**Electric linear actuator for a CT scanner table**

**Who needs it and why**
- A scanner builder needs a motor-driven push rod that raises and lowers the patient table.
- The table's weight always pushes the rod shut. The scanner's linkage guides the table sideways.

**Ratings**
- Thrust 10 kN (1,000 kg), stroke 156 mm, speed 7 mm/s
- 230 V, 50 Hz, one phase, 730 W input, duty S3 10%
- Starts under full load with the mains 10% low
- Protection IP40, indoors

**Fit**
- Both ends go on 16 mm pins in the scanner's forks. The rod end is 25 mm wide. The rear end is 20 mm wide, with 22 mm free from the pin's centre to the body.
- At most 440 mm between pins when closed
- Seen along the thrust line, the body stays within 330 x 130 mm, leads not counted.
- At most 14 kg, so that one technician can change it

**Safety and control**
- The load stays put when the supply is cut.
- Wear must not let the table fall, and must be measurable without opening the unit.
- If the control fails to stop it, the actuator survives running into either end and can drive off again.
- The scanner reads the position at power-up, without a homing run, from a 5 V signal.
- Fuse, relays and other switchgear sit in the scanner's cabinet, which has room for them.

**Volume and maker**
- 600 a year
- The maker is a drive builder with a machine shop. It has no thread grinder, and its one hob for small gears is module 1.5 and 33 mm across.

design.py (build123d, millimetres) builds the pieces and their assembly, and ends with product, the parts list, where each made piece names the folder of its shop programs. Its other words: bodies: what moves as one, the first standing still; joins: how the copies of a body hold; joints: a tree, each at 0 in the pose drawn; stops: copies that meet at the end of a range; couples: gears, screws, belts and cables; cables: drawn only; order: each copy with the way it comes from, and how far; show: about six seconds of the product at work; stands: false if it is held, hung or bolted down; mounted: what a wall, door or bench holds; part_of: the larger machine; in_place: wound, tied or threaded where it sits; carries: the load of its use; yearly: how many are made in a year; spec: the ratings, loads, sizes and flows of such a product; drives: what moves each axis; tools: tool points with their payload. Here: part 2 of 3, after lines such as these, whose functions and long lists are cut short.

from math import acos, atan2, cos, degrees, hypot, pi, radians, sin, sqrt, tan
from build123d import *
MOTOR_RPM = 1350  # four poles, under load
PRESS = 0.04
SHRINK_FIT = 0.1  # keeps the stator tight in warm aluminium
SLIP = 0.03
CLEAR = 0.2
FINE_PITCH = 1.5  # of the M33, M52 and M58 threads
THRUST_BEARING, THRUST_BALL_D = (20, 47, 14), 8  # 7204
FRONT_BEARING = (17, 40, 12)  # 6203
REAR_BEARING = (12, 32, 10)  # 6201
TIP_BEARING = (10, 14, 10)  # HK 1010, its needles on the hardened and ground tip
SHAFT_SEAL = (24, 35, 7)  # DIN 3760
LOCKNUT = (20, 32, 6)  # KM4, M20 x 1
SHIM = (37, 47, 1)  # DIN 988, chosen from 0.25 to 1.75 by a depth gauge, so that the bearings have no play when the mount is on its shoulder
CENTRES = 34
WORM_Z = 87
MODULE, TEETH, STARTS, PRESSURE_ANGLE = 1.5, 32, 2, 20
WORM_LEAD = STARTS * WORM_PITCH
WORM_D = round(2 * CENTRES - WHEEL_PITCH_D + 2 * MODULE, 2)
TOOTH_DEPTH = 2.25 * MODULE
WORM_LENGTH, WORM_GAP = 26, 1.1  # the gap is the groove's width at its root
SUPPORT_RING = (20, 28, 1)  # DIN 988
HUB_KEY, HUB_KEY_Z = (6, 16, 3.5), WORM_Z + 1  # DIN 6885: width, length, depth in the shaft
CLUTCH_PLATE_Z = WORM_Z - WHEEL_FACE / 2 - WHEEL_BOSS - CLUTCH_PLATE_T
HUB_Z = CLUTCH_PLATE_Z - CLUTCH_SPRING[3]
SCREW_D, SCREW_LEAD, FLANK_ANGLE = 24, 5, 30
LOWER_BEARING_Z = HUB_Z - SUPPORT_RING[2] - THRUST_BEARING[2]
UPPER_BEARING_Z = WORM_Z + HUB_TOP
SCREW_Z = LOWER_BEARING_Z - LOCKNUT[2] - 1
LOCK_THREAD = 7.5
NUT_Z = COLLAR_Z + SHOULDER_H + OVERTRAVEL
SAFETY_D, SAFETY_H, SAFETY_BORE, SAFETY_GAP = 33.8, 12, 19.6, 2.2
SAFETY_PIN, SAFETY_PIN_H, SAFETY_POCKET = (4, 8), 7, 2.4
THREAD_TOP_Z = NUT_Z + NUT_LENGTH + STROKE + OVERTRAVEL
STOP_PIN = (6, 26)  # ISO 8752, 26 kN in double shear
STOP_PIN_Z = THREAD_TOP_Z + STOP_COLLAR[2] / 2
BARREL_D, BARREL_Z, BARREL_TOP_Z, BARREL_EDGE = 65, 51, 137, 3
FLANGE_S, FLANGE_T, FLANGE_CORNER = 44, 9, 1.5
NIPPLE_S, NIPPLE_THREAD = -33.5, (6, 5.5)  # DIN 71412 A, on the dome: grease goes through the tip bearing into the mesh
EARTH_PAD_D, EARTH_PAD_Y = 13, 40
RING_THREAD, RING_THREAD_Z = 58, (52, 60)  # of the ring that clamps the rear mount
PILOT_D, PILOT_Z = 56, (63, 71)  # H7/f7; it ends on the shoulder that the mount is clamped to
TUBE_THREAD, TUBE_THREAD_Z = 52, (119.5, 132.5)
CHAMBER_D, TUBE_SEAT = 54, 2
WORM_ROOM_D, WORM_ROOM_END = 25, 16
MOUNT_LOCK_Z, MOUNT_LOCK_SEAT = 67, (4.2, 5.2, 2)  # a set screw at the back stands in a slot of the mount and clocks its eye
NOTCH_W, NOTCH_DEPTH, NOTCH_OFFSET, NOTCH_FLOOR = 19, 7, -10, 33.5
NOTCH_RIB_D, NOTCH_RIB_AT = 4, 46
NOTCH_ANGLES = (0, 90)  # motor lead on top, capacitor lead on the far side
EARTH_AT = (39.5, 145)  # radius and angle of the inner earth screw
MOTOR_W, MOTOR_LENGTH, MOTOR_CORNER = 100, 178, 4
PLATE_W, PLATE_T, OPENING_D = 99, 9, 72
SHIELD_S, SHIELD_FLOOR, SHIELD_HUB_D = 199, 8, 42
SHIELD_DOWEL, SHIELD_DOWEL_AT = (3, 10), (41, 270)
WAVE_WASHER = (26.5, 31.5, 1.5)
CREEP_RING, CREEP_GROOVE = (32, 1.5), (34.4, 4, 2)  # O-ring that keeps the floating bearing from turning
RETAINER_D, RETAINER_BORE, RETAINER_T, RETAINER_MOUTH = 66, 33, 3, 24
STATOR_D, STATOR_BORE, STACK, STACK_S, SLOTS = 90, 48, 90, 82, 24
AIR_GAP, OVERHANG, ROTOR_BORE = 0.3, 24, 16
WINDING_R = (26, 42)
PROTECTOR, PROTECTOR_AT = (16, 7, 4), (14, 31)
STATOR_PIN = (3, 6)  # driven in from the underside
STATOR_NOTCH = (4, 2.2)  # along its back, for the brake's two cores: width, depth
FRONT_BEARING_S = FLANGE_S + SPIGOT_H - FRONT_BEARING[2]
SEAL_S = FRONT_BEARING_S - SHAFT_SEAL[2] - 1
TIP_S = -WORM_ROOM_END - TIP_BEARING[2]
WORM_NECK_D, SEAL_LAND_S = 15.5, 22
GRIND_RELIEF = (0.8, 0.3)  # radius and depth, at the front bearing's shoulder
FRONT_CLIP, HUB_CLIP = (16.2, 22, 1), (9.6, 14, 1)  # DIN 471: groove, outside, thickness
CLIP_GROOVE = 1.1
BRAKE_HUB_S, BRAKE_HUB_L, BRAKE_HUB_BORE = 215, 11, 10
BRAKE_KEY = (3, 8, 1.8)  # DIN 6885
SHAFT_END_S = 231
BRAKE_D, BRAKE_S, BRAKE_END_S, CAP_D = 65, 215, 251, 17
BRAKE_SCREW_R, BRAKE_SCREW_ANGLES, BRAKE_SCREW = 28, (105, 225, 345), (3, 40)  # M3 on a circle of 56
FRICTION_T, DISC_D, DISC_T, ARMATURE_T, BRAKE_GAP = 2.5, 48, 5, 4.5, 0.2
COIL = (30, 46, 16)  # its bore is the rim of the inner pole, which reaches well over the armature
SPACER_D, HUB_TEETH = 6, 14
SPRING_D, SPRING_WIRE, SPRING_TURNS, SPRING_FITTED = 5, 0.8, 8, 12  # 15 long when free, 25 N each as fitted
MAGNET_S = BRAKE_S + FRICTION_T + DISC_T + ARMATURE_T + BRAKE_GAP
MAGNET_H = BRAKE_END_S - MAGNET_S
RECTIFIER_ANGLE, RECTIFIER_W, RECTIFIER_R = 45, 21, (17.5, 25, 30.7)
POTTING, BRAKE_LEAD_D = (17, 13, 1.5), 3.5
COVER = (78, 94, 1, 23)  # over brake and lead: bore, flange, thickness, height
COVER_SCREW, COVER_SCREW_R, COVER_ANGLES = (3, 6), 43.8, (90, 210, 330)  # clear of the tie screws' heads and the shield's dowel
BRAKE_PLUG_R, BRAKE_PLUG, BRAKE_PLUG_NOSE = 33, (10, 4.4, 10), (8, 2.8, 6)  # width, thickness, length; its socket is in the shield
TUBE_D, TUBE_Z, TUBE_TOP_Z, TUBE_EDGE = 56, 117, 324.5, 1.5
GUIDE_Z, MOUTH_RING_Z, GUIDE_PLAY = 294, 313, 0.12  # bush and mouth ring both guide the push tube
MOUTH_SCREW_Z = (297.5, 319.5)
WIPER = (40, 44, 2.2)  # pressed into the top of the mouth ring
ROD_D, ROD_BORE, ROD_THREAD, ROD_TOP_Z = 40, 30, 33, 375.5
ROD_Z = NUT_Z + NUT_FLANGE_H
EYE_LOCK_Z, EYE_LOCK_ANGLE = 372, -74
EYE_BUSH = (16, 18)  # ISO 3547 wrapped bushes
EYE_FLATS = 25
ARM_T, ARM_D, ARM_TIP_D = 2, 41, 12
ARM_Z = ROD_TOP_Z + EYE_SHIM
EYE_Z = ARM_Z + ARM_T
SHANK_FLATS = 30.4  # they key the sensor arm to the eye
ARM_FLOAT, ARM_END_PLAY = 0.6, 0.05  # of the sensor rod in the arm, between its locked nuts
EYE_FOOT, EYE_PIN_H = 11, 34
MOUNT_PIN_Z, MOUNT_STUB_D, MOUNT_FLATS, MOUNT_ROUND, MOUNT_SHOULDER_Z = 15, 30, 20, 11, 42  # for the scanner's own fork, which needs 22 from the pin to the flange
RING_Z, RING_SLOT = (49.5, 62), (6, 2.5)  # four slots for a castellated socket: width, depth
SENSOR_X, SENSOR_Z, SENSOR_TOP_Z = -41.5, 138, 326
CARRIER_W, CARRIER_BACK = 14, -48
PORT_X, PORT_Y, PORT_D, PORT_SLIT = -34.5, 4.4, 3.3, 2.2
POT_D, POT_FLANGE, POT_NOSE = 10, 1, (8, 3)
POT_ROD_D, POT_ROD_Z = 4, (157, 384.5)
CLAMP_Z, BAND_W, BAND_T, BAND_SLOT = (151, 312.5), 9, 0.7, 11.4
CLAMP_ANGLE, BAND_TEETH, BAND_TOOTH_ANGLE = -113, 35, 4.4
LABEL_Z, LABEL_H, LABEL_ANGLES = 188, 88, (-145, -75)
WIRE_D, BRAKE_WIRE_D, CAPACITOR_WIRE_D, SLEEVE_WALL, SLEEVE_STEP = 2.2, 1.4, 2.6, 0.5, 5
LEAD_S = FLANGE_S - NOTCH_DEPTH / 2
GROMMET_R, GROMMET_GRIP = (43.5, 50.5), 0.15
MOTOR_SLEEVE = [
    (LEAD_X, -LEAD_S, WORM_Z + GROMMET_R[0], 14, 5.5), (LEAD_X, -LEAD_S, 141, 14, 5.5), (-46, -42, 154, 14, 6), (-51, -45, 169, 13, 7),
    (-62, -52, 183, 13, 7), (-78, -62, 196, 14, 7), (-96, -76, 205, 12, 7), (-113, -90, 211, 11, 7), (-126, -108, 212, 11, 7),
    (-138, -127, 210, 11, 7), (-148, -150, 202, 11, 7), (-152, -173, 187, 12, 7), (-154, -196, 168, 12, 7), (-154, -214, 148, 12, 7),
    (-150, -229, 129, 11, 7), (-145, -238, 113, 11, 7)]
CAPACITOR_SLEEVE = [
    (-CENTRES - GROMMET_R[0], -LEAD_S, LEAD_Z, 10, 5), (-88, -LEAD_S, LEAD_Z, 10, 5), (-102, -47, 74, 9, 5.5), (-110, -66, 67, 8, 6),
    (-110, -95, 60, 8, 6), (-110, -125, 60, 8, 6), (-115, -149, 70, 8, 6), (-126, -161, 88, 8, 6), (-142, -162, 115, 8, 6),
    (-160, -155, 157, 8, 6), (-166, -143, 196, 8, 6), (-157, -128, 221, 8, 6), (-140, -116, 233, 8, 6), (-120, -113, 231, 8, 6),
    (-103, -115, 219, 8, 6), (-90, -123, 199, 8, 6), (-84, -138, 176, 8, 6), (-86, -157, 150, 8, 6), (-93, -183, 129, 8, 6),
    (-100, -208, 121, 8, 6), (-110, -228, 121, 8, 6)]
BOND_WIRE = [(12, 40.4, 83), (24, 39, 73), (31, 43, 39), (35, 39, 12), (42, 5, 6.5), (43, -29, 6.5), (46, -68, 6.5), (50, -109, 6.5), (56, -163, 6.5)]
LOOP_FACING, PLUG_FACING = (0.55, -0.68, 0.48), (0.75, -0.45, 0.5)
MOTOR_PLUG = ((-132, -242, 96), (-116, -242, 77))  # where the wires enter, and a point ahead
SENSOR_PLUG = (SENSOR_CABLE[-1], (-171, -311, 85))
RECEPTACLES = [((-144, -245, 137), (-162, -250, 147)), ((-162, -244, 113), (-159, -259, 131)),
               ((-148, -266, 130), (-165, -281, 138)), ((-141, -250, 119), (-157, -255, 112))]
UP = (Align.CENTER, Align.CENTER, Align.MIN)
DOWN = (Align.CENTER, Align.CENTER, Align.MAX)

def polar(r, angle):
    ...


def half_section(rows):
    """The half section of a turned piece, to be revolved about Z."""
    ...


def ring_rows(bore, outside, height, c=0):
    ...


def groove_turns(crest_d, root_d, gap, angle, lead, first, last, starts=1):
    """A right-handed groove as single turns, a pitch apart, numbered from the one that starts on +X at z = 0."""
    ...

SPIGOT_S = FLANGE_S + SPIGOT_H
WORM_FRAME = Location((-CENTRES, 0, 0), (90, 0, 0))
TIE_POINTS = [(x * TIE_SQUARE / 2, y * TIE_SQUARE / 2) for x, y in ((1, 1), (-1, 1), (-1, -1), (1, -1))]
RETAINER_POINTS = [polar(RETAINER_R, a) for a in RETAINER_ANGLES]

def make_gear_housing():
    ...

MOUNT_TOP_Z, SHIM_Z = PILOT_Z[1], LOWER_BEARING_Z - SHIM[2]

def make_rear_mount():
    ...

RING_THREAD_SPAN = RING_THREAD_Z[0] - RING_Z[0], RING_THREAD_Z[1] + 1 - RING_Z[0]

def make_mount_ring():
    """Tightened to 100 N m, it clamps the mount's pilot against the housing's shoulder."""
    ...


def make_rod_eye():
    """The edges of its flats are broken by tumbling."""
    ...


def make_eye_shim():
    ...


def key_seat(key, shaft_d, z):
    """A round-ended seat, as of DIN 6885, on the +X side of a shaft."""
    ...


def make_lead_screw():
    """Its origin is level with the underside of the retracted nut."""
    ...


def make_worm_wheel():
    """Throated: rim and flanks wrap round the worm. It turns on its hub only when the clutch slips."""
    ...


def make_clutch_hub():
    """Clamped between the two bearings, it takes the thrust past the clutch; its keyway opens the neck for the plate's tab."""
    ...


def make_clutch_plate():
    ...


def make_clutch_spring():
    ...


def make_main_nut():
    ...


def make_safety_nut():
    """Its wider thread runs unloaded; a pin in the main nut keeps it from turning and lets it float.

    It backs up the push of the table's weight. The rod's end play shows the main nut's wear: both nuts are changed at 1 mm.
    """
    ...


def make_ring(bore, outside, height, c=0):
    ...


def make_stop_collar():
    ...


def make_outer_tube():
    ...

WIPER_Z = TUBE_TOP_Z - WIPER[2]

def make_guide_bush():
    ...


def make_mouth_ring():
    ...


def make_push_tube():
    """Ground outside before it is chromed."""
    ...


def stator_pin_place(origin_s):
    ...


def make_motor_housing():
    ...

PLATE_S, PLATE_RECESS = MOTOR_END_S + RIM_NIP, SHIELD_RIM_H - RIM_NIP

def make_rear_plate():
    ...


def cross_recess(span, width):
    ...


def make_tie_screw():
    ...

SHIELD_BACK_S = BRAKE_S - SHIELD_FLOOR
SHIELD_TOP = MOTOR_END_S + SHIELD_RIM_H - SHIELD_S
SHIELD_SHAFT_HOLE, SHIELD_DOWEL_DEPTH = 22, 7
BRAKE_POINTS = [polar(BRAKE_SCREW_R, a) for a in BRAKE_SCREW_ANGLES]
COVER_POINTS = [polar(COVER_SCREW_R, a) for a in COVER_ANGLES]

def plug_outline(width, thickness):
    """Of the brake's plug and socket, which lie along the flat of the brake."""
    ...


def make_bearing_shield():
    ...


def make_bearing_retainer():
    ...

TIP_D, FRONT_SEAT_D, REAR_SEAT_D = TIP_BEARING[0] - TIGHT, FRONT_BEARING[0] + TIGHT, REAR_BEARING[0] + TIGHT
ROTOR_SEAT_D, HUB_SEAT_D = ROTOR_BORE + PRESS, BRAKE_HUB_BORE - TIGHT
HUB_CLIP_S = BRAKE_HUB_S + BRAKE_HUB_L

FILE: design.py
SHAFT_WORM_END = [
    (0, TIP_S + 0.5), (TIP_D, TIP_S + 0.5, 0.8), (TIP_D, 1 - WORM_ROOM_END), (WORM_NECK_D, 1 - WORM_ROOM_END), (WORM_D, 1.7 - WORM_LENGTH / 2),
    (WORM_D, WORM_LENGTH / 2 - 1.7), (WORM_NECK_D, WORM_LENGTH / 2 + 2), (WORM_NECK_D, SEAL_LAND_S - 2), (SHAFT_SEAL[0] - 2, SEAL_LAND_S + 1),
    (SHAFT_SEAL[0], SEAL_LAND_S + 3), (SHAFT_SEAL[0], FRONT_BEARING_S, 0.3)]
SHAFT_MOTOR_END = [
    (FRONT_SEAT_D, FRONT_BEARING_S), (FRONT_SEAT_D, SPIGOT_S), (FRONT_CLIP[0], SPIGOT_S), (FRONT_CLIP[0], SPIGOT_S + CLIP_GROOVE),
    (FRONT_BEARING[0] - CLEAR, SPIGOT_S + CLIP_GROOVE), (FRONT_BEARING[0] - CLEAR, STACK_S), (ROTOR_SEAT_D, STACK_S), (ROTOR_SEAT_D, STACK_S + STACK),
    (ROTOR_BORE - 1, STACK_S + STACK + 2), (ROTOR_BORE - 1, SHIELD_S, 0.3), (REAR_SEAT_D, SHIELD_S), (REAR_SEAT_D, BRAKE_HUB_S, 0.3),
    (HUB_SEAT_D, BRAKE_HUB_S), (HUB_SEAT_D, HUB_CLIP_S), (HUB_CLIP[0], HUB_CLIP_S), (HUB_CLIP[0], HUB_CLIP_S + CLIP_GROOVE),
    (HUB_SEAT_D, HUB_CLIP_S + CLIP_GROOVE), (HUB_SEAT_D, SHAFT_END_S, 0.5), (0, SHAFT_END_S)]
BRAKE_KEY_S = BRAKE_HUB_S + BRAKE_HUB_L / 2
RELIEF_D, RELIEF_S = FRONT_BEARING[0] - 2 * GRIND_RELIEF[1], FRONT_BEARING_S + GRIND_RELIEF[0] - 0.05


def make_worm_shaft():
    # The hardened flanks are polished to Ra 0.4, with 0.2 of backlash in all, where a thread grinder would finish them
    with BuildPart() as shaft:
        revolve(half_section(SHAFT_WORM_END + SHAFT_MOTOR_END), Axis.Z)
        with Locations((0, 0, RELIEF_S)):
            Torus(RELIEF_D / 2 + GRIND_RELIEF[0], GRIND_RELIEF[0], mode=Mode.SUBTRACT)
        for turn in groove_turns(WORM_D, WORM_D - 2 * TOOTH_DEPTH, WORM_GAP, 2 * PRESSURE_ANGLE, WORM_LEAD, -5, 4, STARTS):
            add(turn.split(Plane.XY.offset(SEAL_LAND_S - 2), Keep.BOTTOM), mode=Mode.SUBTRACT, clean=False)
        extrude(key_seat(BRAKE_KEY, BRAKE_HUB_BORE, BRAKE_KEY_S), BRAKE_KEY[0], mode=Mode.SUBTRACT, clean=False)
    return shaft.part


def stator_slots(shrink=0):
    with BuildSketch() as slots:
        with PolarLocations(STATOR_BORE / 2 + 7.5, SLOTS):
            Trapezoid(5.4 - shrink, 12 - shrink, 85, rotation=90)
    return slots.sketch


def make_stator():
    with BuildPart() as stator:
        revolve(half_section(ring_rows(STATOR_BORE, STATOR_D + SHRINK_FIT, STACK, 0.3)), Axis.Z)
        with Locations(stator_pin_place(STACK_S)):  # spotted through the housing when it has cooled
            Cylinder((STATOR_PIN[0] + PRESS) / 2, STATOR_PIN[1], align=UP, mode=Mode.SUBTRACT)
        extrude(stator_slots(), STACK, mode=Mode.SUBTRACT)
        with PolarLocations(STATOR_BORE / 2, SLOTS):
            Box(4, 1.8, STACK, align=UP, mode=Mode.SUBTRACT)
        with PolarLocations(STATOR_D / 2, 1, RECTIFIER_ANGLE):
            Box(2 * STATOR_NOTCH[1], STATOR_NOTCH[0], STACK, align=UP, mode=Mode.SUBTRACT)
    return stator.part


def make_winding():
    with BuildPart() as winding:
        with BuildSketch(Plane.XZ):
            with Locations(*[(sum(WINDING_R) / 2, z) for z in (-OVERHANG / 2, STACK + OVERHANG / 2)]):
                RectangleRounded(WINDING_R[1] - WINDING_R[0], OVERHANG, 4)
        revolve(axis=Axis.Z)
        extrude(Pos(0, 0, -OVERHANG / 4) * stator_slots(0.4), STACK + OVERHANG / 2)
    return winding.part


def make_rotor():
    d, ring = STATOR_BORE - 2 * AIR_GAP, 8
    with BuildPart() as rotor:
        revolve(half_section([(ROTOR_BORE, 0, 0.3), (30, 0), (31, -ring), (d - 2, -ring), (d - 1, 0), (d, 0), (d, STACK), (d - 1, STACK),
                              (d - 2, STACK + ring), (31, STACK + ring), (30, STACK), (ROTOR_BORE, STACK)]), Axis.Z)
    return rotor.part


def make_protector():
    with BuildPart() as protector:
        Box(*PROTECTOR, align=DOWN)
        fillet(protector.edges().filter_by(Axis.X), 1)
    return protector.part


# ================================================================ Brake

RECTIFIER_TURN = Rot(0, 0, RECTIFIER_ANGLE)
SPRING_POINTS = [polar(BRAKE_SCREW_R, a + side) for a in BRAKE_SCREW_ANGLES for side in (-30, 30)]
BRAKE_SCREW_SEAT = 3.4


def brake_outline(bore, holes):
    with BuildSketch() as outline:
        Circle(BRAKE_D / 2)
        Circle(bore / 2, mode=Mode.SUBTRACT)
        with Locations(*BRAKE_POINTS):
            Circle(holes / 2, mode=Mode.SUBTRACT)
        with Locations(RECTIFIER_TURN * Pos(RECTIFIER_R[2], 0)):
            Rectangle(5, BRAKE_D, align=(Align.MIN, Align.CENTER), mode=Mode.SUBTRACT)
    return outline.sketch


def make_brake_plate(thickness, holes):
    with BuildPart() as plate:
        extrude(brake_outline(24, holes), thickness)
    return plate.part


def rectifier_section():
    inner, middle, outer = RECTIFIER_R
    corners = [(inner, 0), (outer, 0), (outer, -22), (middle, -22), (middle, -4), (inner, -4)]
    return RECTIFIER_TURN * Face(Wire.make_polygon([(r, 0, MAGNET_H + z) for r, z in corners]))


def make_magnet():
    with BuildPart() as magnet:
        revolve(half_section([(CAP_D - 1, 0), (COIL[0], 0), (COIL[0], COIL[2]), (COIL[1], COIL[2]), (COIL[1], 0), (BRAKE_D, 0),
                              (BRAKE_D, MAGNET_H, 0.6), (CAP_D - 1, MAGNET_H)]), Axis.Z)
        extrude(brake_outline(1, 3.4), MAGNET_H, mode=Mode.INTERSECT)
        extrude(rectifier_section(), RECTIFIER_W / 2, both=True, mode=Mode.SUBTRACT)
        with Locations(*[(x, y, MAGNET_H) for x, y in BRAKE_POINTS]):
            Cylinder(3.4, BRAKE_SCREW_SEAT, align=DOWN, mode=Mode.SUBTRACT)
        with Locations(*SPRING_POINTS):
            Cylinder((SPRING_D + CLEAR) / 2, SPRING_FITTED - BRAKE_GAP, align=UP, mode=Mode.SUBTRACT)
    return magnet.part


POTTING_AT = Plane(RECTIFIER_TURN * Plane.YZ.location * Pos(0, MAGNET_H - 1.5 - POTTING[1] / 2, RECTIFIER_R[2] - POTTING[2]))


def make_rectifier():
    with BuildPart() as case:
        extrude(rectifier_section(), RECTIFIER_W / 2, both=True)
        with Locations(POTTING_AT):
            Box(*POTTING, align=UP, mode=Mode.SUBTRACT)
    return case.part


def make_potting():
    with BuildPart() as potting:
        with Locations(POTTING_AT):
            Box(*POTTING, align=UP)
    return potting.part


def make_brake_spring():
    """Both ends are ground flat."""
    with BuildPart() as spring:
        with BuildLine() as coil:
            Helix(SPRING_FITTED / SPRING_TURNS, SPRING_FITTED, (SPRING_D - SPRING_WIRE) / 2)
        with BuildSketch(Plane(coil.line @ 0, z_dir=coil.line % 0)):
            Circle(SPRING_WIRE / 2)
        sweep(is_frenet=True)
        Box(2 * SPRING_D, 2 * SPRING_D, SPRING_FITTED, align=UP, mode=Mode.INTERSECT)
    return spring.part


def make_brake_cap():
    with BuildPart() as cap:
        revolve(half_section([(0, -1), (CAP_D - 3, -1), (CAP_D - 3, -4), (CAP_D - 1, -4), (CAP_D - 1, 0), (CAP_D, 0), (CAP_D, 0.6, 0.3), (0, 0.6)]), Axis.Z)
    return cap.part


def make_brake_cover():
    """Spun from sheet; it keeps wires out of the gap between brake and rear plate."""
    bore, flange, t, height = COVER
    with BuildPart() as cover:
        revolve(half_section([(bore, 0, 1.1), (flange, 0), (flange, t), (bore + 2 * t, t, 0.5), (bore + 2 * t, height, 2), (0, height),
                              (0, height - t), (bore, height - t, 1.4)]), Axis.Z)
        with Locations(*COVER_POINTS):
            Hole(3.4 / 2)
    return cover.part


def hub_teeth(play=0):
    with BuildSketch() as teeth:
        Circle(9 + play)
        with PolarLocations(9, HUB_TEETH):
            Rectangle(3 + 2 * play, 2 + 2 * play)
    return teeth.sketch


def make_brake_hub():
    with BuildPart() as hub:
        extrude(hub_teeth(), BRAKE_HUB_L)
        Hole(BRAKE_HUB_BORE / 2)
        chamfer([e for e in hub.edges().filter_by(GeomType.CIRCLE) if e.is_closed], 0.4)
        Box(6.4, BRAKE_KEY[0], BRAKE_HUB_L, align=(Align.MIN, Align.CENTER, Align.MIN), mode=Mode.SUBTRACT)
    return hub.part


def make_brake_disc():
    with BuildPart() as disc:
        revolve(half_section([(0, 0.5), (32, 0.5), (32, 0), (DISC_D, 0), (DISC_D, DISC_T), (32, DISC_T), (32, DISC_T - 0.5), (0, DISC_T - 0.5)]), Axis.Z)
        extrude(hub_teeth(0.02), DISC_T, mode=Mode.SUBTRACT)
    return disc.part


# ================================================================ Position sensor

SENSOR_LENGTH = SENSOR_TOP_Z - SENSOR_Z
PORT_POINTS = [(PORT_X, -PORT_Y), (PORT_X, PORT_Y)]
BAND_X = PORT_X + PORT_SLIT / 2


def carrier_section():
    """A saddle on the outer tube, a bore for the potentiometer, and a screw port open to each side."""
    with BuildSketch() as section:
        with Locations((CARRIER_BACK, 0)):
            RectangleRounded(-CARRIER_BACK, CARRIER_W, 0.8, align=(Align.MIN, Align.CENTER))
        Circle(TUBE_D / 2, mode=Mode.SUBTRACT)
        with Locations((SENSOR_X, 0)):
            Circle((POT_D + CLEAR) / 2, mode=Mode.SUBTRACT)
        with Locations(*PORT_POINTS):
            Circle(PORT_D / 2, mode=Mode.SUBTRACT)
        with Locations(*[(PORT_X, side * CARRIER_W / 2) for side in (-1, 1)]):
            Rectangle(PORT_SLIT, CARRIER_W - 2 * PORT_Y, mode=Mode.SUBTRACT)
    return section.sketch


def make_sensor_carrier():
    with BuildPart() as carrier:
        extrude(carrier_section(), SENSOR_LENGTH)
        with BuildSketch(Plane.XZ):
            with Locations(*[(PORT_X, z - SENSOR_Z) for z in CLAMP_Z]):
                SlotOverall(BAND_SLOT, PORT_SLIT, rotation=90)
        extrude(amount=CARRIER_W, both=True, mode=Mode.SUBTRACT)
    return carrier.part


def arm_outline():
    lean = degrees(acos((ARM_D - ARM_TIP_D) / 2 / SENSOR_X))
    with BuildSketch() as outline:
        with BuildLine():
            hub = [polar(ARM_D / 2, a) for a in (lean, 0, -lean)]
            tip = [Vector(polar(ARM_TIP_D / 2, a)) + (SENSOR_X, 0) for a in (lean, 180, -lean)]
            ThreePointArc(*hub)
            ThreePointArc(*tip)
            Line(hub[0], tip[0])
            Line(hub[2], tip[2])
        make_face()
        with BuildSketch(mode=Mode.SUBTRACT):
            Circle(ROD_THREAD / 2 + CLEAR)
            Rectangle(SHANK_FLATS + CLEAR, ARM_D, mode=Mode.INTERSECT)
        with Locations((SENSOR_X, 0)):
            Circle(POT_ROD_D / 2 + ARM_FLOAT, mode=Mode.SUBTRACT)
    return outline.sketch


def make_sensor_arm():
    with BuildPart() as arm:
        extrude(arm_outline(), ARM_T)
    return arm.part


def make_potentiometer():
    with BuildPart() as body:
        Cylinder(POT_D / 2, SENSOR_LENGTH, align=DOWN)
        with BuildSketch():
            with Locations((CARRIER_BACK - SENSOR_X + 0.5, 0)):
                RectangleRounded(17.5, CARRIER_W - 1, 1.5, align=(Align.MIN, Align.CENTER))
            with Locations(*[(x - SENSOR_X, y) for x, y in PORT_POINTS]):
                Circle(2.2, mode=Mode.SUBTRACT)
        extrude(amount=POT_FLANGE)
        Cylinder(POT_NOSE[0] / 2, POT_FLANGE + POT_NOSE[1], align=UP)
        fillet(body.edges().sort_by(Axis.Z)[-1], 1.2)
        with Locations((0, 0, POT_ROD_Z[0] - SENSOR_TOP_Z - 4)):
            Cylinder((POT_ROD_D + 0.1) / 2, SENSOR_LENGTH, align=UP, mode=Mode.SUBTRACT)
    return body.part


def make_sensor_rod():
    with BuildPart() as rod:
        Cylinder(POT_ROD_D / 2, POT_ROD_Z[1] - POT_ROD_Z[0], align=UP)
        chamfer(rod.edges().filter_by(GeomType.CIRCLE), 0.5)
    return rod.part


def clamp_loop():
    """The inside of the band: round the tube, and through the carrier's slot."""
    r, corner = TUBE_D / 2, (BAND_X, CARRIER_W / 2)
    leaves = degrees(atan2(corner[1], corner[0]) - acos(r / hypot(*corner)))
    with BuildSketch() as loop:
        with BuildLine():
            ThreePointArc(polar(r, -leaves), (r, 0), polar(r, leaves))
            Polyline(polar(r, leaves), corner, (corner[0], -corner[1]), polar(r, -leaves))
        make_face()
    return loop.sketch


def band_outside():
    with BuildSketch() as outside:
        offset(clamp_loop(), BAND_T)
    return outside.sketch


def make_clamp_band():
    """DIN 3017, with rolled edges and embossed teeth."""
    d, start = TUBE_D + 2 * BAND_T, CLAMP_ANGLE + 10
    with BuildPart() as band:
        extrude(band_outside(), BAND_W / 2, both=True)
        for side in (-1, 1):
            edge = [(d - 0.4, side * BAND_W / 2), (d + 1, side * BAND_W / 2), (d - 0.4, side * (BAND_W / 2 - 1.4))]
            revolve(Rot(0, 0, start) * half_section(edge), Axis.Z, BAND_TEETH * BAND_TOOTH_ANGLE)
        with PolarLocations(d / 2, BAND_TEETH, start + 2, BAND_TEETH * BAND_TOOTH_ANGLE):
            Box(1.2, 1.1, 5.2)
        extrude(clamp_loop(), BAND_W, both=True, mode=Mode.SUBTRACT)
    return band.part


CLAMP_WORM = Plane(origin=(*polar(TUBE_D / 2 + 5, CLAMP_ANGLE), 0), x_dir=(*polar(1, CLAMP_ANGLE), 0), z_dir=(*polar(1, CLAMP_ANGLE - 90), 0)).offset(-4)
CLAMP_CASE_L, CLAMP_SCREW_D = 21, 6.6


def make_clamp_case():
    with BuildPart() as case:
        with BuildSketch(CLAMP_WORM):
            Circle(4.3)
            Rectangle(5, 8.6, align=(Align.MAX, Align.CENTER))
            with Locations((-4, 0)):
                RectangleRounded(2, 12, 0.6)
            Circle(CLAMP_SCREW_D / 2, mode=Mode.SUBTRACT)
        extrude(amount=CLAMP_CASE_L)
        extrude(band_outside(), BAND_W, both=True, mode=Mode.SUBTRACT)
    return case.part


def make_clamp_screw():
    with BuildPart() as screw:
        with Locations(CLAMP_WORM.offset(1.5)):
            Cylinder(CLAMP_SCREW_D / 2, CLAMP_CASE_L - 1, align=UP)
        with Locations(CLAMP_WORM.offset(CLAMP_CASE_L + 0.5)):
            Cylinder(4.8, 1.3, align=UP)
        with BuildSketch(CLAMP_WORM.offset(CLAMP_CASE_L + 1.8)):
            RegularPolygon(3.5, 6, major_radius=False)
        extrude(amount=5)
        with Locations(CLAMP_WORM.offset(CLAMP_CASE_L + 6.8)):
            Box(1.2, 9, 3, mode=Mode.SUBTRACT)
    return screw.part


def make_label():
    with BuildPart() as label:
        revolve(Rot(0, 0, LABEL_ANGLES[0]) * half_section(ring_rows(TUBE_D, TUBE_D + 0.3, LABEL_H)), Axis.Z, LABEL_ANGLES[1] - LABEL_ANGLES[0])
    return label.part


# ================================================================ Leads

def sleeve_sections(rows, start, across):
    """Plane, width and thickness at even steps along a sleeve; beyond the grommet it twists until it lies flat in its loop."""
    points = [Vector(row[:3]) for row in rows]
    path = Wire([Edge.make_line(*points[:2]), Edge.make_spline(points[1:], [Vector(start), (points[-1] - points[-2]).normalized()], scale=False)])
    count, across, sections = round(path.length / SLEEVE_STEP), Vector(across), []
    for k in range(count + 1):
        point, ahead = path @ (k / count), path % (k / count)
        flat = ahead.cross(Vector(LOOP_FACING))
        across += flat * flat.dot(across) * 0.2 * (k > 2)
        across = (across - ahead * across.dot(ahead)).normalized()
        weights = [1 / ((p - point).length + 1) ** 3 for p in points]
        sizes = [sum(w * row[i] for w, row in zip(weights, rows)) / sum(weights) for i in (3, 4)]
        sections.append((Plane(origin=point, x_dir=across, z_dir=ahead), *sizes))
    return sections


MOTOR_SECTIONS = sleeve_sections(MOTOR_SLEEVE, (0, 0, 1), (1, 0, 0))
CAPACITOR_SECTIONS = sleeve_sections(CAPACITOR_SLEEVE, (-1, 0, 0), (0, 0, 1))


def sleeve_wall(sections, inset):
    ovals = [[frame.from_local_coords((polar(w / 2 - inset, a)[0], polar(t / 2 - inset, a)[1], 0)) for a in range(0, 361, 15)] for frame, w, t in sections]
    return Face.make_surface_from_array_of_points(ovals, tol=0.05, min_deg=3, max_deg=3)


def make_sleeve(sections):
    walls = [sleeve_wall(sections, inset) for inset in (0, SLEEVE_WALL)]
    rims = [[Wire([wall.edges().sort_by(SortBy.LENGTH)[:2].sort_by_distance(frame.origin)[0]]) for wall in walls] for frame, *_ in (sections[0], sections[-1])]
    with BuildPart() as sleeve:
        add(Solid(Shell([*walls, *[Face(outer, [inner]) for outer, inner in rims]])))
    return sleeve.part


def make_grommet(width, thickness):
    """Its two ribs lie in the notch's seats, and the motor housing shuts it in."""
    with BuildPart() as grommet:
        with BuildSketch():
            with Locations((0, GROMMET_R[0])):
                Rectangle(NOTCH_W, GROMMET_R[1] - GROMMET_R[0], align=(Align.CENTER, Align.MIN))
            with Locations(*[(side * NOTCH_W / 2, NOTCH_RIB_AT) for side in (-1, 1)]):
                Circle(NOTCH_RIB_D / 2)
        extrude(amount=NOTCH_DEPTH / 2, both=True)
        with BuildSketch(Plane.XZ):
            Ellipse(width / 2 - GROMMET_GRIP, thickness / 2 - GROMMET_GRIP)
        extrude(amount=-MOTOR_W, mode=Mode.SUBTRACT)
    return grommet.part


def plug_nose(grip=0):
    """One corner is cut off as a key."""
    width, thickness = BRAKE_PLUG_NOSE[0] + grip, BRAKE_PLUG_NOSE[1] + grip
    with BuildSketch() as nose:
        add(plug_outline(width, thickness))
        with Locations(RECTIFIER_TURN * Pos(BRAKE_PLUG_R + thickness / 2, width / 2 - 1)):
            Rectangle(1.6, 3, mode=Mode.SUBTRACT)
    return nose.sketch


SOCKET_FLANGE = 1.5


def make_brake_socket():
    """Pressed into the shield from inside."""
    width, thickness, _ = BRAKE_PLUG
    with BuildPart() as socket:
        extrude(plug_outline(width + 2 * PRESS, thickness + 2 * PRESS), -SHIELD_FLOOR)
        extrude(Pos(0, 0, -SHIELD_FLOOR) * plug_outline(width + 2, thickness + 2), -SOCKET_FLANGE)
        extrude(plug_nose(), -BRAKE_PLUG_NOSE[2] - 0.5, mode=Mode.SUBTRACT)
    return socket.part


def make_brake_plug():
    with BuildPart() as plug:
        extrude(plug_outline(*BRAKE_PLUG[:2]), BRAKE_PLUG[2])
        extrude(plug_nose(PRESS), -BRAKE_PLUG_NOSE[2])
    return plug.part


PLUG_PITCH = 6.35
PLUG_WAYS = [(x * PLUG_PITCH, y * PLUG_PITCH / 2) for y in (1, -1) for x in (-1, 0, 1)]


def make_motor_plug():
    with BuildPart() as plug:
        with BuildSketch():
            RectangleRounded(27, 14, 1)
        extrude(amount=2)
        Box(20, 14, 14, align=UP)
        with Locations(*[(x, y, 14) for x, y in PLUG_WAYS]):
            Box(5.6, 5.6, 11, align=UP)
        with Locations(*[(x, y, 25) for x, y in PLUG_WAYS]):
            Hole(1.7, 9)
        with Locations(*PLUG_WAYS):
            Hole(1.7, 3)
        with Locations((0, 8.2, 3)):  # latch
            Box(11, 2.4, 9, align=UP)
            Box(8, 1.6, 19, align=UP)
        with Locations((0, 8.2, 14)):
            Box(4.4, 2.4, 6, align=UP, mode=Mode.SUBTRACT)
    return plug.part


HOOD, HOOD_NOSE, SHELL_L, INSERT_L, SEAM = (15, 19, 32), (14, 17, 12), 7, 11, 0.4
SHELL_Z = HOOD[2] + HOOD_NOSE[2]
HOOD_GRIP = (1.8, 4, 21)  # depth, start, length
HOOD_SCREW_AT, HOOD_SCREW = Location((5.6, HOOD[1] / 2 - HOOD_GRIP[0], 6.5), (-90, 0, 0)), (1.6, 4, 3, 1.2)

def make_sensor_plug():
    depth, start, length = HOOD_GRIP
    with BuildPart() as plug:
        with BuildSketch():
            RectangleRounded(*HOOD[:2], 2)
            with GridLocations(HOOD[0], 0, 2, 1):  # seam of the hood's halves
                Rectangle(SEAM, SEAM, mode=Mode.SUBTRACT)
        extrude(amount=HOOD[2])
        with Locations((0, HOOD[1] / 2, start)):  # finger grip
            Box(HOOD[0], 2 * depth, length, align=UP, mode=Mode.SUBTRACT)
        with Locations(*[(0, HOOD[1] / 2 - depth, start + length * k / 3) for k in (1, 2)]):
            Box(HOOD[0], SEAM, SEAM, mode=Mode.SUBTRACT)
        with Locations(HOOD_SCREW_AT):
            Cylinder(HOOD_SCREW[0] / 2, HOOD_SCREW[1], align=DOWN, mode=Mode.SUBTRACT)
        with BuildSketch(Plane.XY.offset(HOOD[2])):
            RectangleRounded(*HOOD_NOSE[:2], 1)
        extrude(amount=HOOD_NOSE[2])
        with Locations((-HOOD_NOSE[0] / 2, HOOD_NOSE[1] / 2, HOOD[2] + HOOD_NOSE[2] / 2)):  # window of the insert's catch
            Box(6, 4, 3.5, mode=Mode.SUBTRACT)
        with BuildSketch(Plane.XY.offset(SHELL_Z)):
            RectangleRounded(6.5, 10, 1)
        extrude(amount=INSERT_L)
    return plug.part


def make_plug_shell():
    with BuildPart() as shell:
        with BuildSketch(Plane.XY.offset(SHELL_Z)):
            RectangleRounded(10.5, 14, 3)
            RectangleRounded(6.5, 10, 1, mode=Mode.SUBTRACT)
        extrude(amount=SHELL_L)
    return shell.part


def make_receptacle():
    """An insulated receptacle for a 6.3 mm tab."""
    with BuildPart() as housing:
        with BuildSketch():
            RectangleRounded(7.6, 4.6, 1)
        extrude(amount=24)
        with Locations((0, 0, 24)):
            Box(6.5, 1.2, 16, align=(Align.CENTER,) * 3, mode=Mode.SUBTRACT)
    return housing.part


def make_cable_tie(length, width, strap):
    with BuildPart() as tie:
        with BuildSketch():
            SlotOverall(length + 2, width + 2)
            with Locations((0, (width + strap + 1) / 2)):
                RectangleRounded(strap + 1.5, strap + 0.6, 0.6)
                Rectangle(1.2, strap - 1.2, mode=Mode.SUBTRACT)
            SlotOverall(length, width, mode=Mode.SUBTRACT)
        extrude(amount=strap / 2, both=True)
    return tie.part


LUG_T, LUG_REACH = 0.8, 13
SPRING_WASHER = (4.3, 9, 0.5)  # DIN 137, as tightened


def make_ring_terminal():
    with BuildPart() as lug:
        with BuildSketch():
            Circle(4)
            Rectangle(LUG_REACH, 3.6, align=(Align.MIN, Align.CENTER))
            Circle(2.15, mode=Mode.SUBTRACT)
        extrude(amount=LUG_T)
        with Locations(Location((7, 0, 1.7), (0, 90, 0))):
            Cylinder(1.7, LUG_REACH - 7, align=UP)
    return lug.part


# ================================================================ Standard parts

SOCKET_KEY = {3: 2.5, 4: 3}
CAP_HEAD = {3: 5.5, 4: 7}


def shank(d, length):
    return [(0, -length), (d, -length, 0.12 * d), (d, 0)]


def make_cap_screw(d, length):
    with BuildPart() as screw:
        revolve(half_section([*shank(d, length), (CAP_HEAD[d], 0), (CAP_HEAD[d], d, 0.1 * d), (0, d)]), Axis.Z)
        with BuildSketch(Plane.XY.offset(d)):
            RegularPolygon(SOCKET_KEY[d] / 2, 6, major_radius=False)
        extrude(amount=-0.55 * d, mode=Mode.SUBTRACT)
    return screw.part


def make_pan_screw(d, length, head, height):
    with BuildPart() as screw:
        revolve(half_section([*shank(d, length), (head, 0), (head, height), (0, height)]), Axis.Z)
        fillet(screw.edges().filter_by(GeomType.CIRCLE).sort_by(Axis.Z)[-1], 0.6 * height)
        extrude(Pos(0, 0, height) * cross_recess(0.9 * d, 0.2 * d), -0.55 * height, mode=Mode.SUBTRACT)
    return screw.part


def make_set_screw(d, length):
    with BuildPart() as screw:
        revolve(half_section([*shank(d, length)[:2], (d, 0, 0.3), (0, 0)]), Axis.Z)
        with BuildSketch():
            RegularPolygon(d / 4, 6, major_radius=False)
        extrude(amount=-2.3, mode=Mode.SUBTRACT)
    return screw.part


def make_nut(d, flats, height):
    with BuildPart() as nut:
        with BuildSketch():
            RegularPolygon(flats / 2, 6, major_radius=False)
        extrude(amount=height)
        revolve(half_section([(d, 0), (flats, 0), (1.2 * flats, 0.5), (1.2 * flats, height - 0.5), (flats, height), (d, height)]), Axis.Z, mode=Mode.INTERSECT)
    return nut.part


def make_dowel(d, length):
    with BuildPart() as pin:
        Cylinder(d / 2, length, align=UP)
        chamfer(pin.edges().filter_by(GeomType.CIRCLE), 0.1 * d)
    return pin.part


def make_key(width, length, _):
    with BuildPart() as key:
        extrude(key_seat((width, length, 0), 0, 0), width)
    return key.part


def ring_split(bore, outside):
    return round(bore + 0.32 * (outside - bore), 1)


def make_inner_ring(bore, outside, width):
    return make_ring(bore, ring_split(bore, outside), width, 0.3)


def make_outer_ring(bore, outside, width):
    inner, land = ring_split(bore, outside) + 0.1, outside - 0.3 * (outside - bore)
    with BuildPart() as ring:
        revolve(half_section([(inner, 0.3), (land, 0.3), (land, 0), (outside, 0, 0.4), (outside, width, 0.4), (land, width), (land, width - 0.3), (inner, width - 0.3)]), Axis.Z)
    return ring.part


def make_thrust_ring(ring, ball_d, mode):
    bore, outside, width = THRUST_BEARING
    with BuildPart() as part:
        add(ring(*THRUST_BEARING))
        with Locations((0, 0, width / 2)):
            Torus((bore + outside) / 4, ball_d / 2, mode=mode)
    return part.part


def make_locknut():
    bore, outside, width = LOCKNUT
    with BuildPart() as nut:
        revolve(half_section([(bore, 0), (outside, 0, 0.4), (outside, width - 1.5), (26, width), (bore, width)]), Axis.Z)
        with PolarLocations(outside / 2, 4):
            Box(4, 4, width, align=UP, mode=Mode.SUBTRACT)
    return nut.part


def make_circlip(groove, outside, thickness):
    with BuildPart() as clip:
        revolve(half_section(ring_rows(groove, outside, thickness)), Axis.Z, 340)
    return clip.part


def make_shaft_seal():
    (bore, outside, width), grip = SHAFT_SEAL, 0.2
    with BuildPart() as seal:
        revolve(half_section([(outside + grip, 0, 0.5), (outside + grip, width), (bore + 1, width), (bore + 1, 4), (bore - grip, 2.6), (bore - grip, 2), (bore + 2, 1), (bore + 4.5, 1),
                              (bore + 4.5, width - 2), (outside - 3.5, width - 2), (outside - 3.5, 0)]), Axis.Z)
    return seal.part


def make_grease_nipple():
    with BuildPart() as nipple:
        revolve(half_section([*shank(*NIPPLE_THREAD), (4.5, 0), (4.5, 5), (6.5, 6.5), (6.5, 7.5), (4, 10), (0, 10)]), Axis.Z)
        with BuildSketch():
            RegularPolygon(3.5, 6, major_radius=False)
        extrude(amount=3)
    return nipple.part


def make_o_ring(bore, cord):
    with BuildPart() as ring:
        Torus((bore + cord) / 2, cord / 2)
    return ring.part


def make_wiper():
    bore, outside, height = WIPER
    with BuildPart() as wiper:
        revolve(half_section([(bore + 1, 0), (outside + 0.1, 0, 0.3), (outside + 0.1, height), (bore - 0.4, height), (bore - 0.4, height - 1)]), Axis.Z)
    return wiper.part


# ================================================================ Places

MOTOR = Pos(0, 0, WORM_Z) * WORM_FRAME


def on_motor(s, x=0, y=0):
    return MOTOR * Pos(x, y, s)


def motor_point(x, y, s):
    return (x - CENTRES, -s, WORM_Z + y)


def radial(r, angle, z):
    """At radius r from the tube's axis and height z, with its own Z pointing outward."""
    return Rot(0, 0, angle) * Location((r, 0, z), (0, 90, 0))


def pointing(start, ahead):
    along = (Vector(ahead) - Vector(start)).normalized()
    return Plane(origin=start, x_dir=Vector(PLUG_FACING).cross(along), z_dir=along).location


EYE_PIN_Z = EYE_Z + EYE_PIN_H
INNER_LUG = on_motor(SPIGOT_S, *polar(*EARTH_AT)) * Rot(0, 0, 40)
OUTER_LUG = Location((0, EARTH_PAD_Y, WORM_Z), (-90, 0, 0)) * Rot(0, 0, 10)
BOND_LUG = Location((*BOND_WIRE[-1][:2], 5), (0, 0, 96)) * Pos(-LUG_REACH, 0, 0)  # the wire's far end
RELIEF_TIES = [sections[0][0].location * Location((0, 0, -1.55), (0, 0, 180)) for sections in (MOTOR_SECTIONS, CAPACITOR_SECTIONS)]
BUNDLE_TIE = Plane(origin=(-116, -108, 217.5), x_dir=(0.6, -0.6, 0.5), z_dir=(0.8, 0.425, -0.45)).location
WIRE_TIES = [((-120, -239, 126), (-131, -243, 129)), ((-131, -242, 130), (-144, -245, 135)), ((-134, -249, 127), (-146, -260, 128))]

if __name__ == "__main__":
    thrust_inner = make_thrust_ring(make_inner_ring, THRUST_BALL_D + SLIP, Mode.SUBTRACT)
    thrust_outer = make_thrust_ring(make_outer_ring, THRUST_BALL_D, Mode.ADD)
    m4x10, m4x8, m4x5 = make_cap_screw(4, 10), make_cap_screw(4, 8), make_set_screw(4, 5)
    tie_screw, brake_screw, sensor_screw = make_tie_screw(), make_cap_screw(*BRAKE_SCREW), make_pan_screw(4.2, 9.5, 8, 3.1)
    spacer, spring = make_ring(3.2, SPACER_D, MAGNET_S - BRAKE_S - FRICTION_T), make_brake_spring()
    band, clamp_case, clamp_screw = make_clamp_band(), make_clamp_case(), make_clamp_screw()
    washer, cover_screw = make_ring(*SPRING_WASHER), make_cap_screw(*COVER_SCREW)
    lug, receptacle, wire_tie = make_ring_terminal(), make_receptacle(), make_cable_tie(5, 2.3, 2.5)
    assembly = Compound(children=[
        Pos(0, 0, WORM_Z) * make_gear_housing(),  # Gear housing-1
        Location() * make_rear_mount(),  # Rear mount-1
        Location((0, MOUNT_FLATS / 2, MOUNT_PIN_Z), (90, 0, 0)) * make_ring(EYE_BUSH[0], EYE_BUSH[1] + PRESS, MOUNT_FLATS, 0.3),  # Mount bush-1
        Pos(0, 0, RING_Z[0]) * make_mount_ring(),  # Mount ring-1
        radial(PILOT_D / 2 - MOUNT_LOCK_SEAT[2] + 6, 90, MOUNT_LOCK_Z) * make_set_screw(4, 6),  # Mount set screw-1
        Pos(0, 0, SHIM_Z) * make_ring(SHIM[0], SHIM[1] - CLEAR, SHIM[2]),  # Bearing shim-1
        *[Pos(0, 0, z) * thrust_outer for z in (LOWER_BEARING_Z, UPPER_BEARING_Z)],  # Thrust bearing outer
        *[Pos(0, 0, z) * thrust_inner for z in (LOWER_BEARING_Z, UPPER_BEARING_Z)],  # Thrust bearing inner
        Pos(0, 0, NUT_Z) * make_lead_screw(),  # Lead screw-1
        Pos(0, 0, WORM_Z) * make_worm_wheel(),  # Worm wheel-1
        Pos(0, 0, WORM_Z) * make_clutch_hub(),  # Clutch hub-1
        Pos(THRUST_BEARING[0] / 2 - HUB_KEY[2], 0, HUB_KEY_Z) * make_key(*HUB_KEY),  # Wheel key-1
        Pos(0, 0, CLUTCH_PLATE_Z) * make_clutch_plate(),  # Clutch plate-1
        Pos(0, 0, HUB_Z) * make_clutch_spring(),  # Clutch spring-1
        Pos(0, 0, HUB_Z - SUPPORT_RING[2]) * make_ring(SUPPORT_RING[0] + CLEAR / 2, *SUPPORT_RING[1:]),  # Support ring-1
        Pos(0, 0, LOWER_BEARING_Z - LOCKNUT[2]) * make_locknut(),  # Locknut-1
        Pos(0, 0, THREAD_TOP_Z) * make_stop_collar(),  # Stop collar-1
        radial(-STOP_PIN[1] / 2, 0, STOP_PIN_Z) * make_ring(3.6, STOP_PIN[0] + PRESS, STOP_PIN[1], 0.4),  # Stop pin-1
        Pos(0, 0, NUT_Z) * make_main_nut(),  # Main nut-1
        Pos(0, 0, NUT_Z) * make_safety_nut(),  # Safety nut-1
        radial(SAFETY_D / 2 - SAFETY_POCKET + 0.1, -90, NUT_Z + SAFETY_PIN_H) * make_dowel(*SAFETY_PIN),  # Safety pin-1
        Location((0, 0, ROD_Z), (0, 0, EYE_LOCK_ANGLE)) * make_push_tube(),  # Push tube-1
        Pos(0, 0, ROD_TOP_Z) * make_eye_shim(),  # Eye shim-1
        Pos(0, 0, ARM_Z) * make_sensor_arm(),  # Sensor arm-1
        Pos(0, 0, EYE_Z) * make_rod_eye(),  # Rod eye-1
        Location((0, EYE_FLATS / 2, EYE_PIN_Z), (90, 0, 0)) * make_ring(EYE_BUSH[0], EYE_BUSH[1] + PRESS, EYE_FLATS, 0.3),  # Eye bush-1
        radial(ROD_D / 2, EYE_LOCK_ANGLE, EYE_LOCK_Z) * m4x5,  # Set screw-1
        Pos(0, 0, TUBE_Z) * make_outer_tube(),  # Outer tube-1
        Pos(0, 0, GUIDE_Z) * make_guide_bush(),  # Guide bush-1
        Pos(0, 0, WIPER_Z) * make_wiper(),  # Wiper-1
        Pos(0, 0, MOUTH_RING_Z) * make_mouth_ring(),  # Mouth ring-1
        *[radial(TUBE_D / 2, a, z) * m4x5 for z in MOUTH_SCREW_Z for a in (-90, 90)],  # Set screw
        Pos(0, 0, LABEL_Z) * make_label(),  # Rating label-1
        Pos(0, 0, SENSOR_Z) * make_sensor_carrier(),  # Sensor carrier-1
        Pos(SENSOR_X, 0, SENSOR_TOP_Z) * make_potentiometer(),  # Potentiometer-1
        Pos(SENSOR_X, 0, POT_ROD_Z[0]) * make_sensor_rod(),  # Sensor rod-1
        *[Pos(x, y, SENSOR_TOP_Z + POT_FLANGE) * sensor_screw for x, y in PORT_POINTS],  # Sensor screw
        Pos(SENSOR_X, 0, ARM_Z - ARM_END_PLAY - 2) * make_nut(4, 7, 2),  # Lower rod nut-1
        Pos(SENSOR_X, 0, EYE_Z) * make_nut(4, 7, 3.2),  # Upper rod nut-1
        *[Pos(0, 0, z) * band for z in CLAMP_Z],  # Clamp band
        *[Pos(0, 0, z) * clamp_case for z in CLAMP_Z],  # Clamp case
        *[Pos(0, 0, z) * clamp_screw for z in CLAMP_Z],  # Clamp screw
        on_motor(TIP_S) * make_ring(TIP_D + SLIP, *TIP_BEARING[1:], 0.4),  # Tip bearing-1
        on_motor(NIPPLE_S) * Rot(180, 0, 0) * make_grease_nipple(),  # Grease nipple-1
        on_motor(SEAL_S) * make_shaft_seal(),  # Shaft seal-1
        on_motor(0) * make_worm_shaft(),  # Worm shaft-1
        on_motor(FRONT_BEARING_S) * make_inner_ring(*FRONT_BEARING),  # Front bearing inner-1
        on_motor(FRONT_BEARING_S) * make_outer_ring(*FRONT_BEARING),  # Front bearing outer-1
        on_motor(SPIGOT_S) * make_circlip(*FRONT_CLIP),  # Bearing circlip-1
        on_motor(SPIGOT_S) * make_bearing_retainer(),  # Bearing retainer-1
        *[on_motor(SPIGOT_S + RETAINER_T + SPRING_WASHER[2], *p) * m4x10 for p in RETAINER_POINTS],  # Retainer screw
        *[place * lug for place in (INNER_LUG, OUTER_LUG, BOND_LUG)],  # Ring terminal
        *[on_motor(SPIGOT_S + RETAINER_T, *p) * washer for p in RETAINER_POINTS],  # Spring washer
        *[place * Pos(0, 0, LUG_T) * washer for place in (INNER_LUG, OUTER_LUG)],  # Spring washer
        *[place * Pos(0, 0, LUG_T + SPRING_WASHER[2]) * m4x8 for place in (INNER_LUG, OUTER_LUG)],  # Earth screw
        on_motor(STACK_S) * make_rotor(),  # Rotor-1
        on_motor(STACK_S) * make_stator(),  # Stator-1
        on_motor(STACK_S) * make_winding(),  # Winding-1
        on_motor(STACK_S - OVERHANG, *PROTECTOR_AT) * make_protector(),  # Thermal protector-1
        on_motor(FLANGE_S) * make_motor_housing(),  # Motor housing-1
        MOTOR * stator_pin_place(0) * make_ring(1.8, STATOR_PIN[0] + PRESS, STATOR_PIN[1], 0.2),  # Stator pin-1
        on_motor(SHIELD_S) * make_inner_ring(*REAR_BEARING),  # Rear bearing inner-1
        on_motor(SHIELD_S) * make_outer_ring(*REAR_BEARING),  # Rear bearing outer-1
        on_motor(SHIELD_S + REAR_BEARING[2]) * make_ring(*WAVE_WASHER),  # Wave washer-1
        on_motor(SHIELD_S + CREEP_GROOVE[1] + CREEP_GROOVE[2] / 2) * make_o_ring(*CREEP_RING),  # Bearing O-ring-1
        on_motor(SHIELD_S) * make_bearing_shield(),  # Bearing shield-1
        on_motor(SHIELD_S + SHIELD_TOP - SHIELD_DOWEL_DEPTH, *polar(*SHIELD_DOWEL_AT)) * make_dowel(*SHIELD_DOWEL),  # Shield dowel-1
        on_motor(BRAKE_S) * make_brake_socket(),  # Brake socket-1
        on_motor(BRAKE_S) * make_brake_plug(),  # Brake plug-1
        on_motor(PLATE_S) * make_rear_plate(),  # Rear plate-1
        *[on_motor(PLATE_S + PLATE_T, *p) * tie_screw for p in TIE_POINTS],  # Tie screw
        on_motor(BRAKE_KEY_S, BRAKE_HUB_BORE / 2 - BRAKE_KEY[2]) * make_key(*BRAKE_KEY),  # Brake key-1
        on_motor(BRAKE_HUB_S) * make_brake_hub(),  # Brake hub-1
        on_motor(HUB_CLIP_S) * make_circlip(*HUB_CLIP),  # Hub circlip-1
        on_motor(BRAKE_S) * make_brake_plate(FRICTION_T, 3.4),  # Friction plate-1
        on_motor(BRAKE_S + FRICTION_T) * make_brake_disc(),  # Brake disc-1
        on_motor(BRAKE_S + FRICTION_T + DISC_T) * make_brake_plate(ARMATURE_T, SPACER_D + 0.1),  # Armature-1
        *[on_motor(BRAKE_S + FRICTION_T, *p) * spacer for p in BRAKE_POINTS],  # Brake spacer
        *[on_motor(MAGNET_S - BRAKE_GAP, *p) * spring for p in SPRING_POINTS],  # Brake spring
        on_motor(MAGNET_S + 0.5) * make_ring(COIL[0], COIL[1], COIL[2] - 0.5),  # Brake coil-1
        on_motor(MAGNET_S) * make_magnet(),  # Brake magnet-1
        on_motor(MAGNET_S) * make_rectifier(),  # Rectifier-1
        on_motor(MAGNET_S) * make_potting(),  # Rectifier potting-1
        on_motor(BRAKE_END_S) * make_brake_cap(),  # Brake cap-1
        *[on_motor(BRAKE_END_S - BRAKE_SCREW_SEAT, *p) * brake_screw for p in BRAKE_POINTS],  # Brake screw
        on_motor(PLATE_S + PLATE_T) * make_brake_cover(),  # Brake cover-1
        *[on_motor(PLATE_S + PLATE_T + COVER[2], *p) * cover_screw for p in COVER_POINTS],  # Cover screw
        on_motor(LEAD_S, NOTCH_OFFSET) * make_grommet(*MOTOR_SLEEVE[0][3:]),  # Motor grommet-1
        on_motor(LEAD_S) * Rot(0, 0, NOTCH_ANGLES[1]) * Pos(NOTCH_OFFSET, 0) * make_grommet(*CAPACITOR_SLEEVE[0][3:]),  # Capacitor grommet-1
        Location() * make_sleeve(MOTOR_SECTIONS),  # Motor sleeve-1
        Location() * make_sleeve(CAPACITOR_SECTIONS),  # Capacitor sleeve-1
        pointing(*MOTOR_PLUG) * make_motor_plug(),  # Motor plug-1
        pointing(*SENSOR_PLUG) * make_sensor_plug(),  # Sensor plug-1
        pointing(*SENSOR_PLUG) * make_plug_shell(),  # Plug shell-1
        pointing(*SENSOR_PLUG) * HOOD_SCREW_AT * make_pan_screw(*HOOD_SCREW),  # Plug screw-1
        *[pointing(*ends) * receptacle for ends in RECEPTACLES],  # Receptacle
        BUNDLE_TIE * make_cable_tie(30, 17, 3.6),  # Bundle tie-1
        *[pointing(*ends) * wire_tie for ends in WIRE_TIES],  # Wire tie
        RELIEF_TIES[1] * wire_tie,  # Wire tie-4
        RELIEF_TIES[0] * make_cable_tie(4 * WIRE_D - 0.3, WIRE_D + BRAKE_WIRE_D, 2.5),  # Relief tie-1
    ])


# ================================================================ The product

def made(folder, material, finish, *threads):
    return {"folder": folder, "material": material, "finish": finish, **({"threads": list(threads)} if threads else {})}


def bought(name, material, finish, grams, *threads, **more):
    return {"bought": name, "material": material, "finish": finish, "grams": grams, **({"threads": list(threads)} if threads else {}), **more}


def thread(male, d, pitch, z0, z1):
    return {"male": male, "d": d, "pitch": pitch, "from": [0, 0, z0], "to": [0, 0, z1]}


def copies(name, count):
    return [f"{name}-{k + 1}" for k in range(count)]


def put(what, way, travel, **more):
    return {"put": [what] if isinstance(what, str) else what, "from": list(way), "travel": travel, **more}


def wire(d, finish, *stops):
    """A cable through points; a stop is a point, or a point and the way the cable runs there."""
    points = [Vector(s[0] if len(s) == 2 else s) for s in stops]
    ways = [Vector(s[1]) if len(s) == 2 else points[min(k + 1, len(points) - 1)] - points[max(k - 1, 0)] for k, s in enumerate(stops)]
    return {"d": d, "finish": finish, "through": [["frame", [round(v, 2) for v in p], [round(v, 3) for v in w.normalized()]] for p, w in zip(points, ways)]}


def stop_at(place, x=0, y=0, z=0, way=(0, 0, 1)):
    plane = Plane(place) if isinstance(place, Location) else place
    point = plane.from_local_coords((x, y, z))
    return point, plane.from_local_coords(Vector(x, y, z) + way) - point


def from_winding(frame, offset, end):
    """From a terminal in the motor round the bend in the flange's notch and through the tie behind the grommet."""
    mouth = frame.from_local_coords((offset, 0, 0))
    return [end, (mouth - frame.z_dir * 8.3 + Vector(0, -7, 0), BACK), (mouth - frame.z_dir * 1.55, frame.z_dir)]


def winding_terminal(frame, offset):
    mouth = frame.from_local_coords((offset, 0, -8))
    return (mouth.X, OVERHANG - STACK_S, mouth.Z), (0, 1, 0)


def motor_core(finish, offset, way, end=None):
    start = from_winding(MOTOR_SECTIONS[0][0], offset, end or winding_terminal(MOTOR_SECTIONS[0][0], offset))
    return wire(WIRE_D, finish, *start, *[stop_at(f, offset) for f, *_ in MOTOR_SECTIONS[::2]], stop_at(pointing(*MOTOR_PLUG), *PLUG_WAYS[way], 3))


def capacitor_core(offset, first, second):
    """Each capacitor lead ends in a receptacle, and loops on to a second one."""
    start = from_winding(CAPACITOR_SECTIONS[0][0], offset, winding_terminal(CAPACITOR_SECTIONS[0][0], offset))
    ties = [stop_at(pointing(*WIRE_TIES[k]), offset) for k in (0, first)]
    ends = [stop_at(pointing(*RECEPTACLES[k])) for k in second]
    return [wire(CAPACITOR_WIRE_D, "#e8906a plastic", *start, *[stop_at(f, offset) for f, *_ in CAPACITOR_SECTIONS[::2]], *ties, ends[0]),
            wire(CAPACITOR_WIRE_D, "#e8906a plastic", stop_at(pointing(*WIRE_TIES[first]), -offset), ends[1])]


def protector_end(side):
    return motor_point(PROTECTOR_AT[0] + side * PROTECTOR[0] / 2, PROTECTOR_AT[1] + 1, STACK_S - OVERHANG - PROTECTOR[2] / 2), (side, 0, 0)


def brake_point(r, s, turn=0):
    return motor_point(*polar(r, RECTIFIER_ANGLE + turn), s)


def brake_core(side, way):
    """From the socket in the shield, in a loop that lets the shield come off, along the stator's notch and through the yellow sleeve."""
    mouth, lies = MOTOR_SECTIONS[0][0], side * 0.65 * WIRE_D
    back_r, end_s = (STATOR_D - STATOR_NOTCH[1]) / 2 - 0.2, STACK_S + STACK + OVERHANG
    loop = [brake_point(r + side, end_s + s, turn) for r, s, turn in ((29, 5.5, -14), (27, 5.5, -45), (29, 5.5, -75), (35, 5.5, -82), (40, 5.5, -68), (41, 5.5, -40), (41.5, 5, -12))]
    head = [brake_point(41 + side, STACK_S - OVERHANG - s, turn) for s, turn in ((3, 10), (5, 28), (5, 45))]
    return wire(BRAKE_WIRE_D, "#1c2440 plastic", (brake_point(BRAKE_PLUG_R, SHIELD_BACK_S - SOCKET_FLANGE, 3.5 * side), BACK), *loop,
                *[(brake_point(back_r, s, side), BACK) for s in (end_s - 3, STACK_S + STACK, STACK_S, STACK_S - OVERHANG + 4)], *head,
                stop_at(mouth, 0, -5, -7, (0, 1, 0)), stop_at(mouth, 0, lies, -1.55), *[stop_at(f, 0, lies) for f, *_ in MOTOR_SECTIONS[::2]],
                stop_at(pointing(*MOTOR_PLUG), *PLUG_WAYS[way], 3))


BRAKE = "spring-applied brake 2 N m, 230 V AC 12 W, with rectifier"
MOTOR_SET = "built-in capacitor motor 230 V 50 Hz 330 W, S3 10%, four poles, starting torque 4 N m, stator 90 x 48 x 90"
POT = "linear potentiometer 10 kOhm 5 V, 165 mm travel"
HOSE_CLAMP = "DIN 3017 worm-drive hose clamp 50-70, band 9"
THRUST_NAME = "angular contact ball bearing 7204 BEP"
BRAKE_CONNECTOR = "2-pole keyed connector, 250 V 1 A"
SENSOR_PLUG_NAME = "3-pole signal plug with metal shell"
GREY, BRIGHT, WHITE = "#9aa3ad paint", "zinc steel", "#e4e4dc plastic"
BACK, FRONT, HIGH, LOW = (0, 1, 0), (0, -1, 0), (0, 0, 1), (0, 0, -1)
BRAKE_HEAD = ["Armature-1", *copies("Brake spacer", 3), *copies("Brake spring", 6), "Brake coil-1", "Brake magnet-1", "Rectifier-1", "Rectifier potting-1", "Brake cap-1"]
RATIO = TEETH // STARTS
SPEED = round(MOTOR_RPM / RATIO * SCREW_LEAD / 60, 1)

product = {
    "name": "Right-angle AC linear actuator, 10 kN x 156 mm",
    "yearly": 600,
    "pieces": {
        "Gear housing": made("gear_housing", "aluminium A356", GREY,
                             thread(False, RING_THREAD, FINE_PITCH, *[z - WORM_Z for z in RING_THREAD_Z]),
                             thread(False, TUBE_THREAD, FINE_PITCH, TUBE_THREAD_Z[0] - WORM_Z, BARREL_TOP_Z - TUBE_SEAT - WORM_Z)),
        "Rear mount": made("rear_mount", "alloy steel 42CrMo4", "blackened steel"),
        "Mount ring": made("mount_ring", "steel C45", "blackened steel", thread(True, RING_THREAD, FINE_PITCH, *RING_THREAD_SPAN)),
        "Lead screw": made("lead_screw", "steel C45", "steel", thread(True, LOCKNUT[0], 1, SCREW_Z - NUT_Z, SCREW_Z + LOCK_THREAD - NUT_Z)),
        "Worm wheel": made("worm_wheel", "phosphor bronze", "bronze"),
        "Clutch hub": made("clutch_hub", "steel C45", "steel"),
        "Clutch plate": made("clutch_plate", "steel C45", "steel"),
        "Stop collar": made("stop_collar", "steel C45", "steel"),
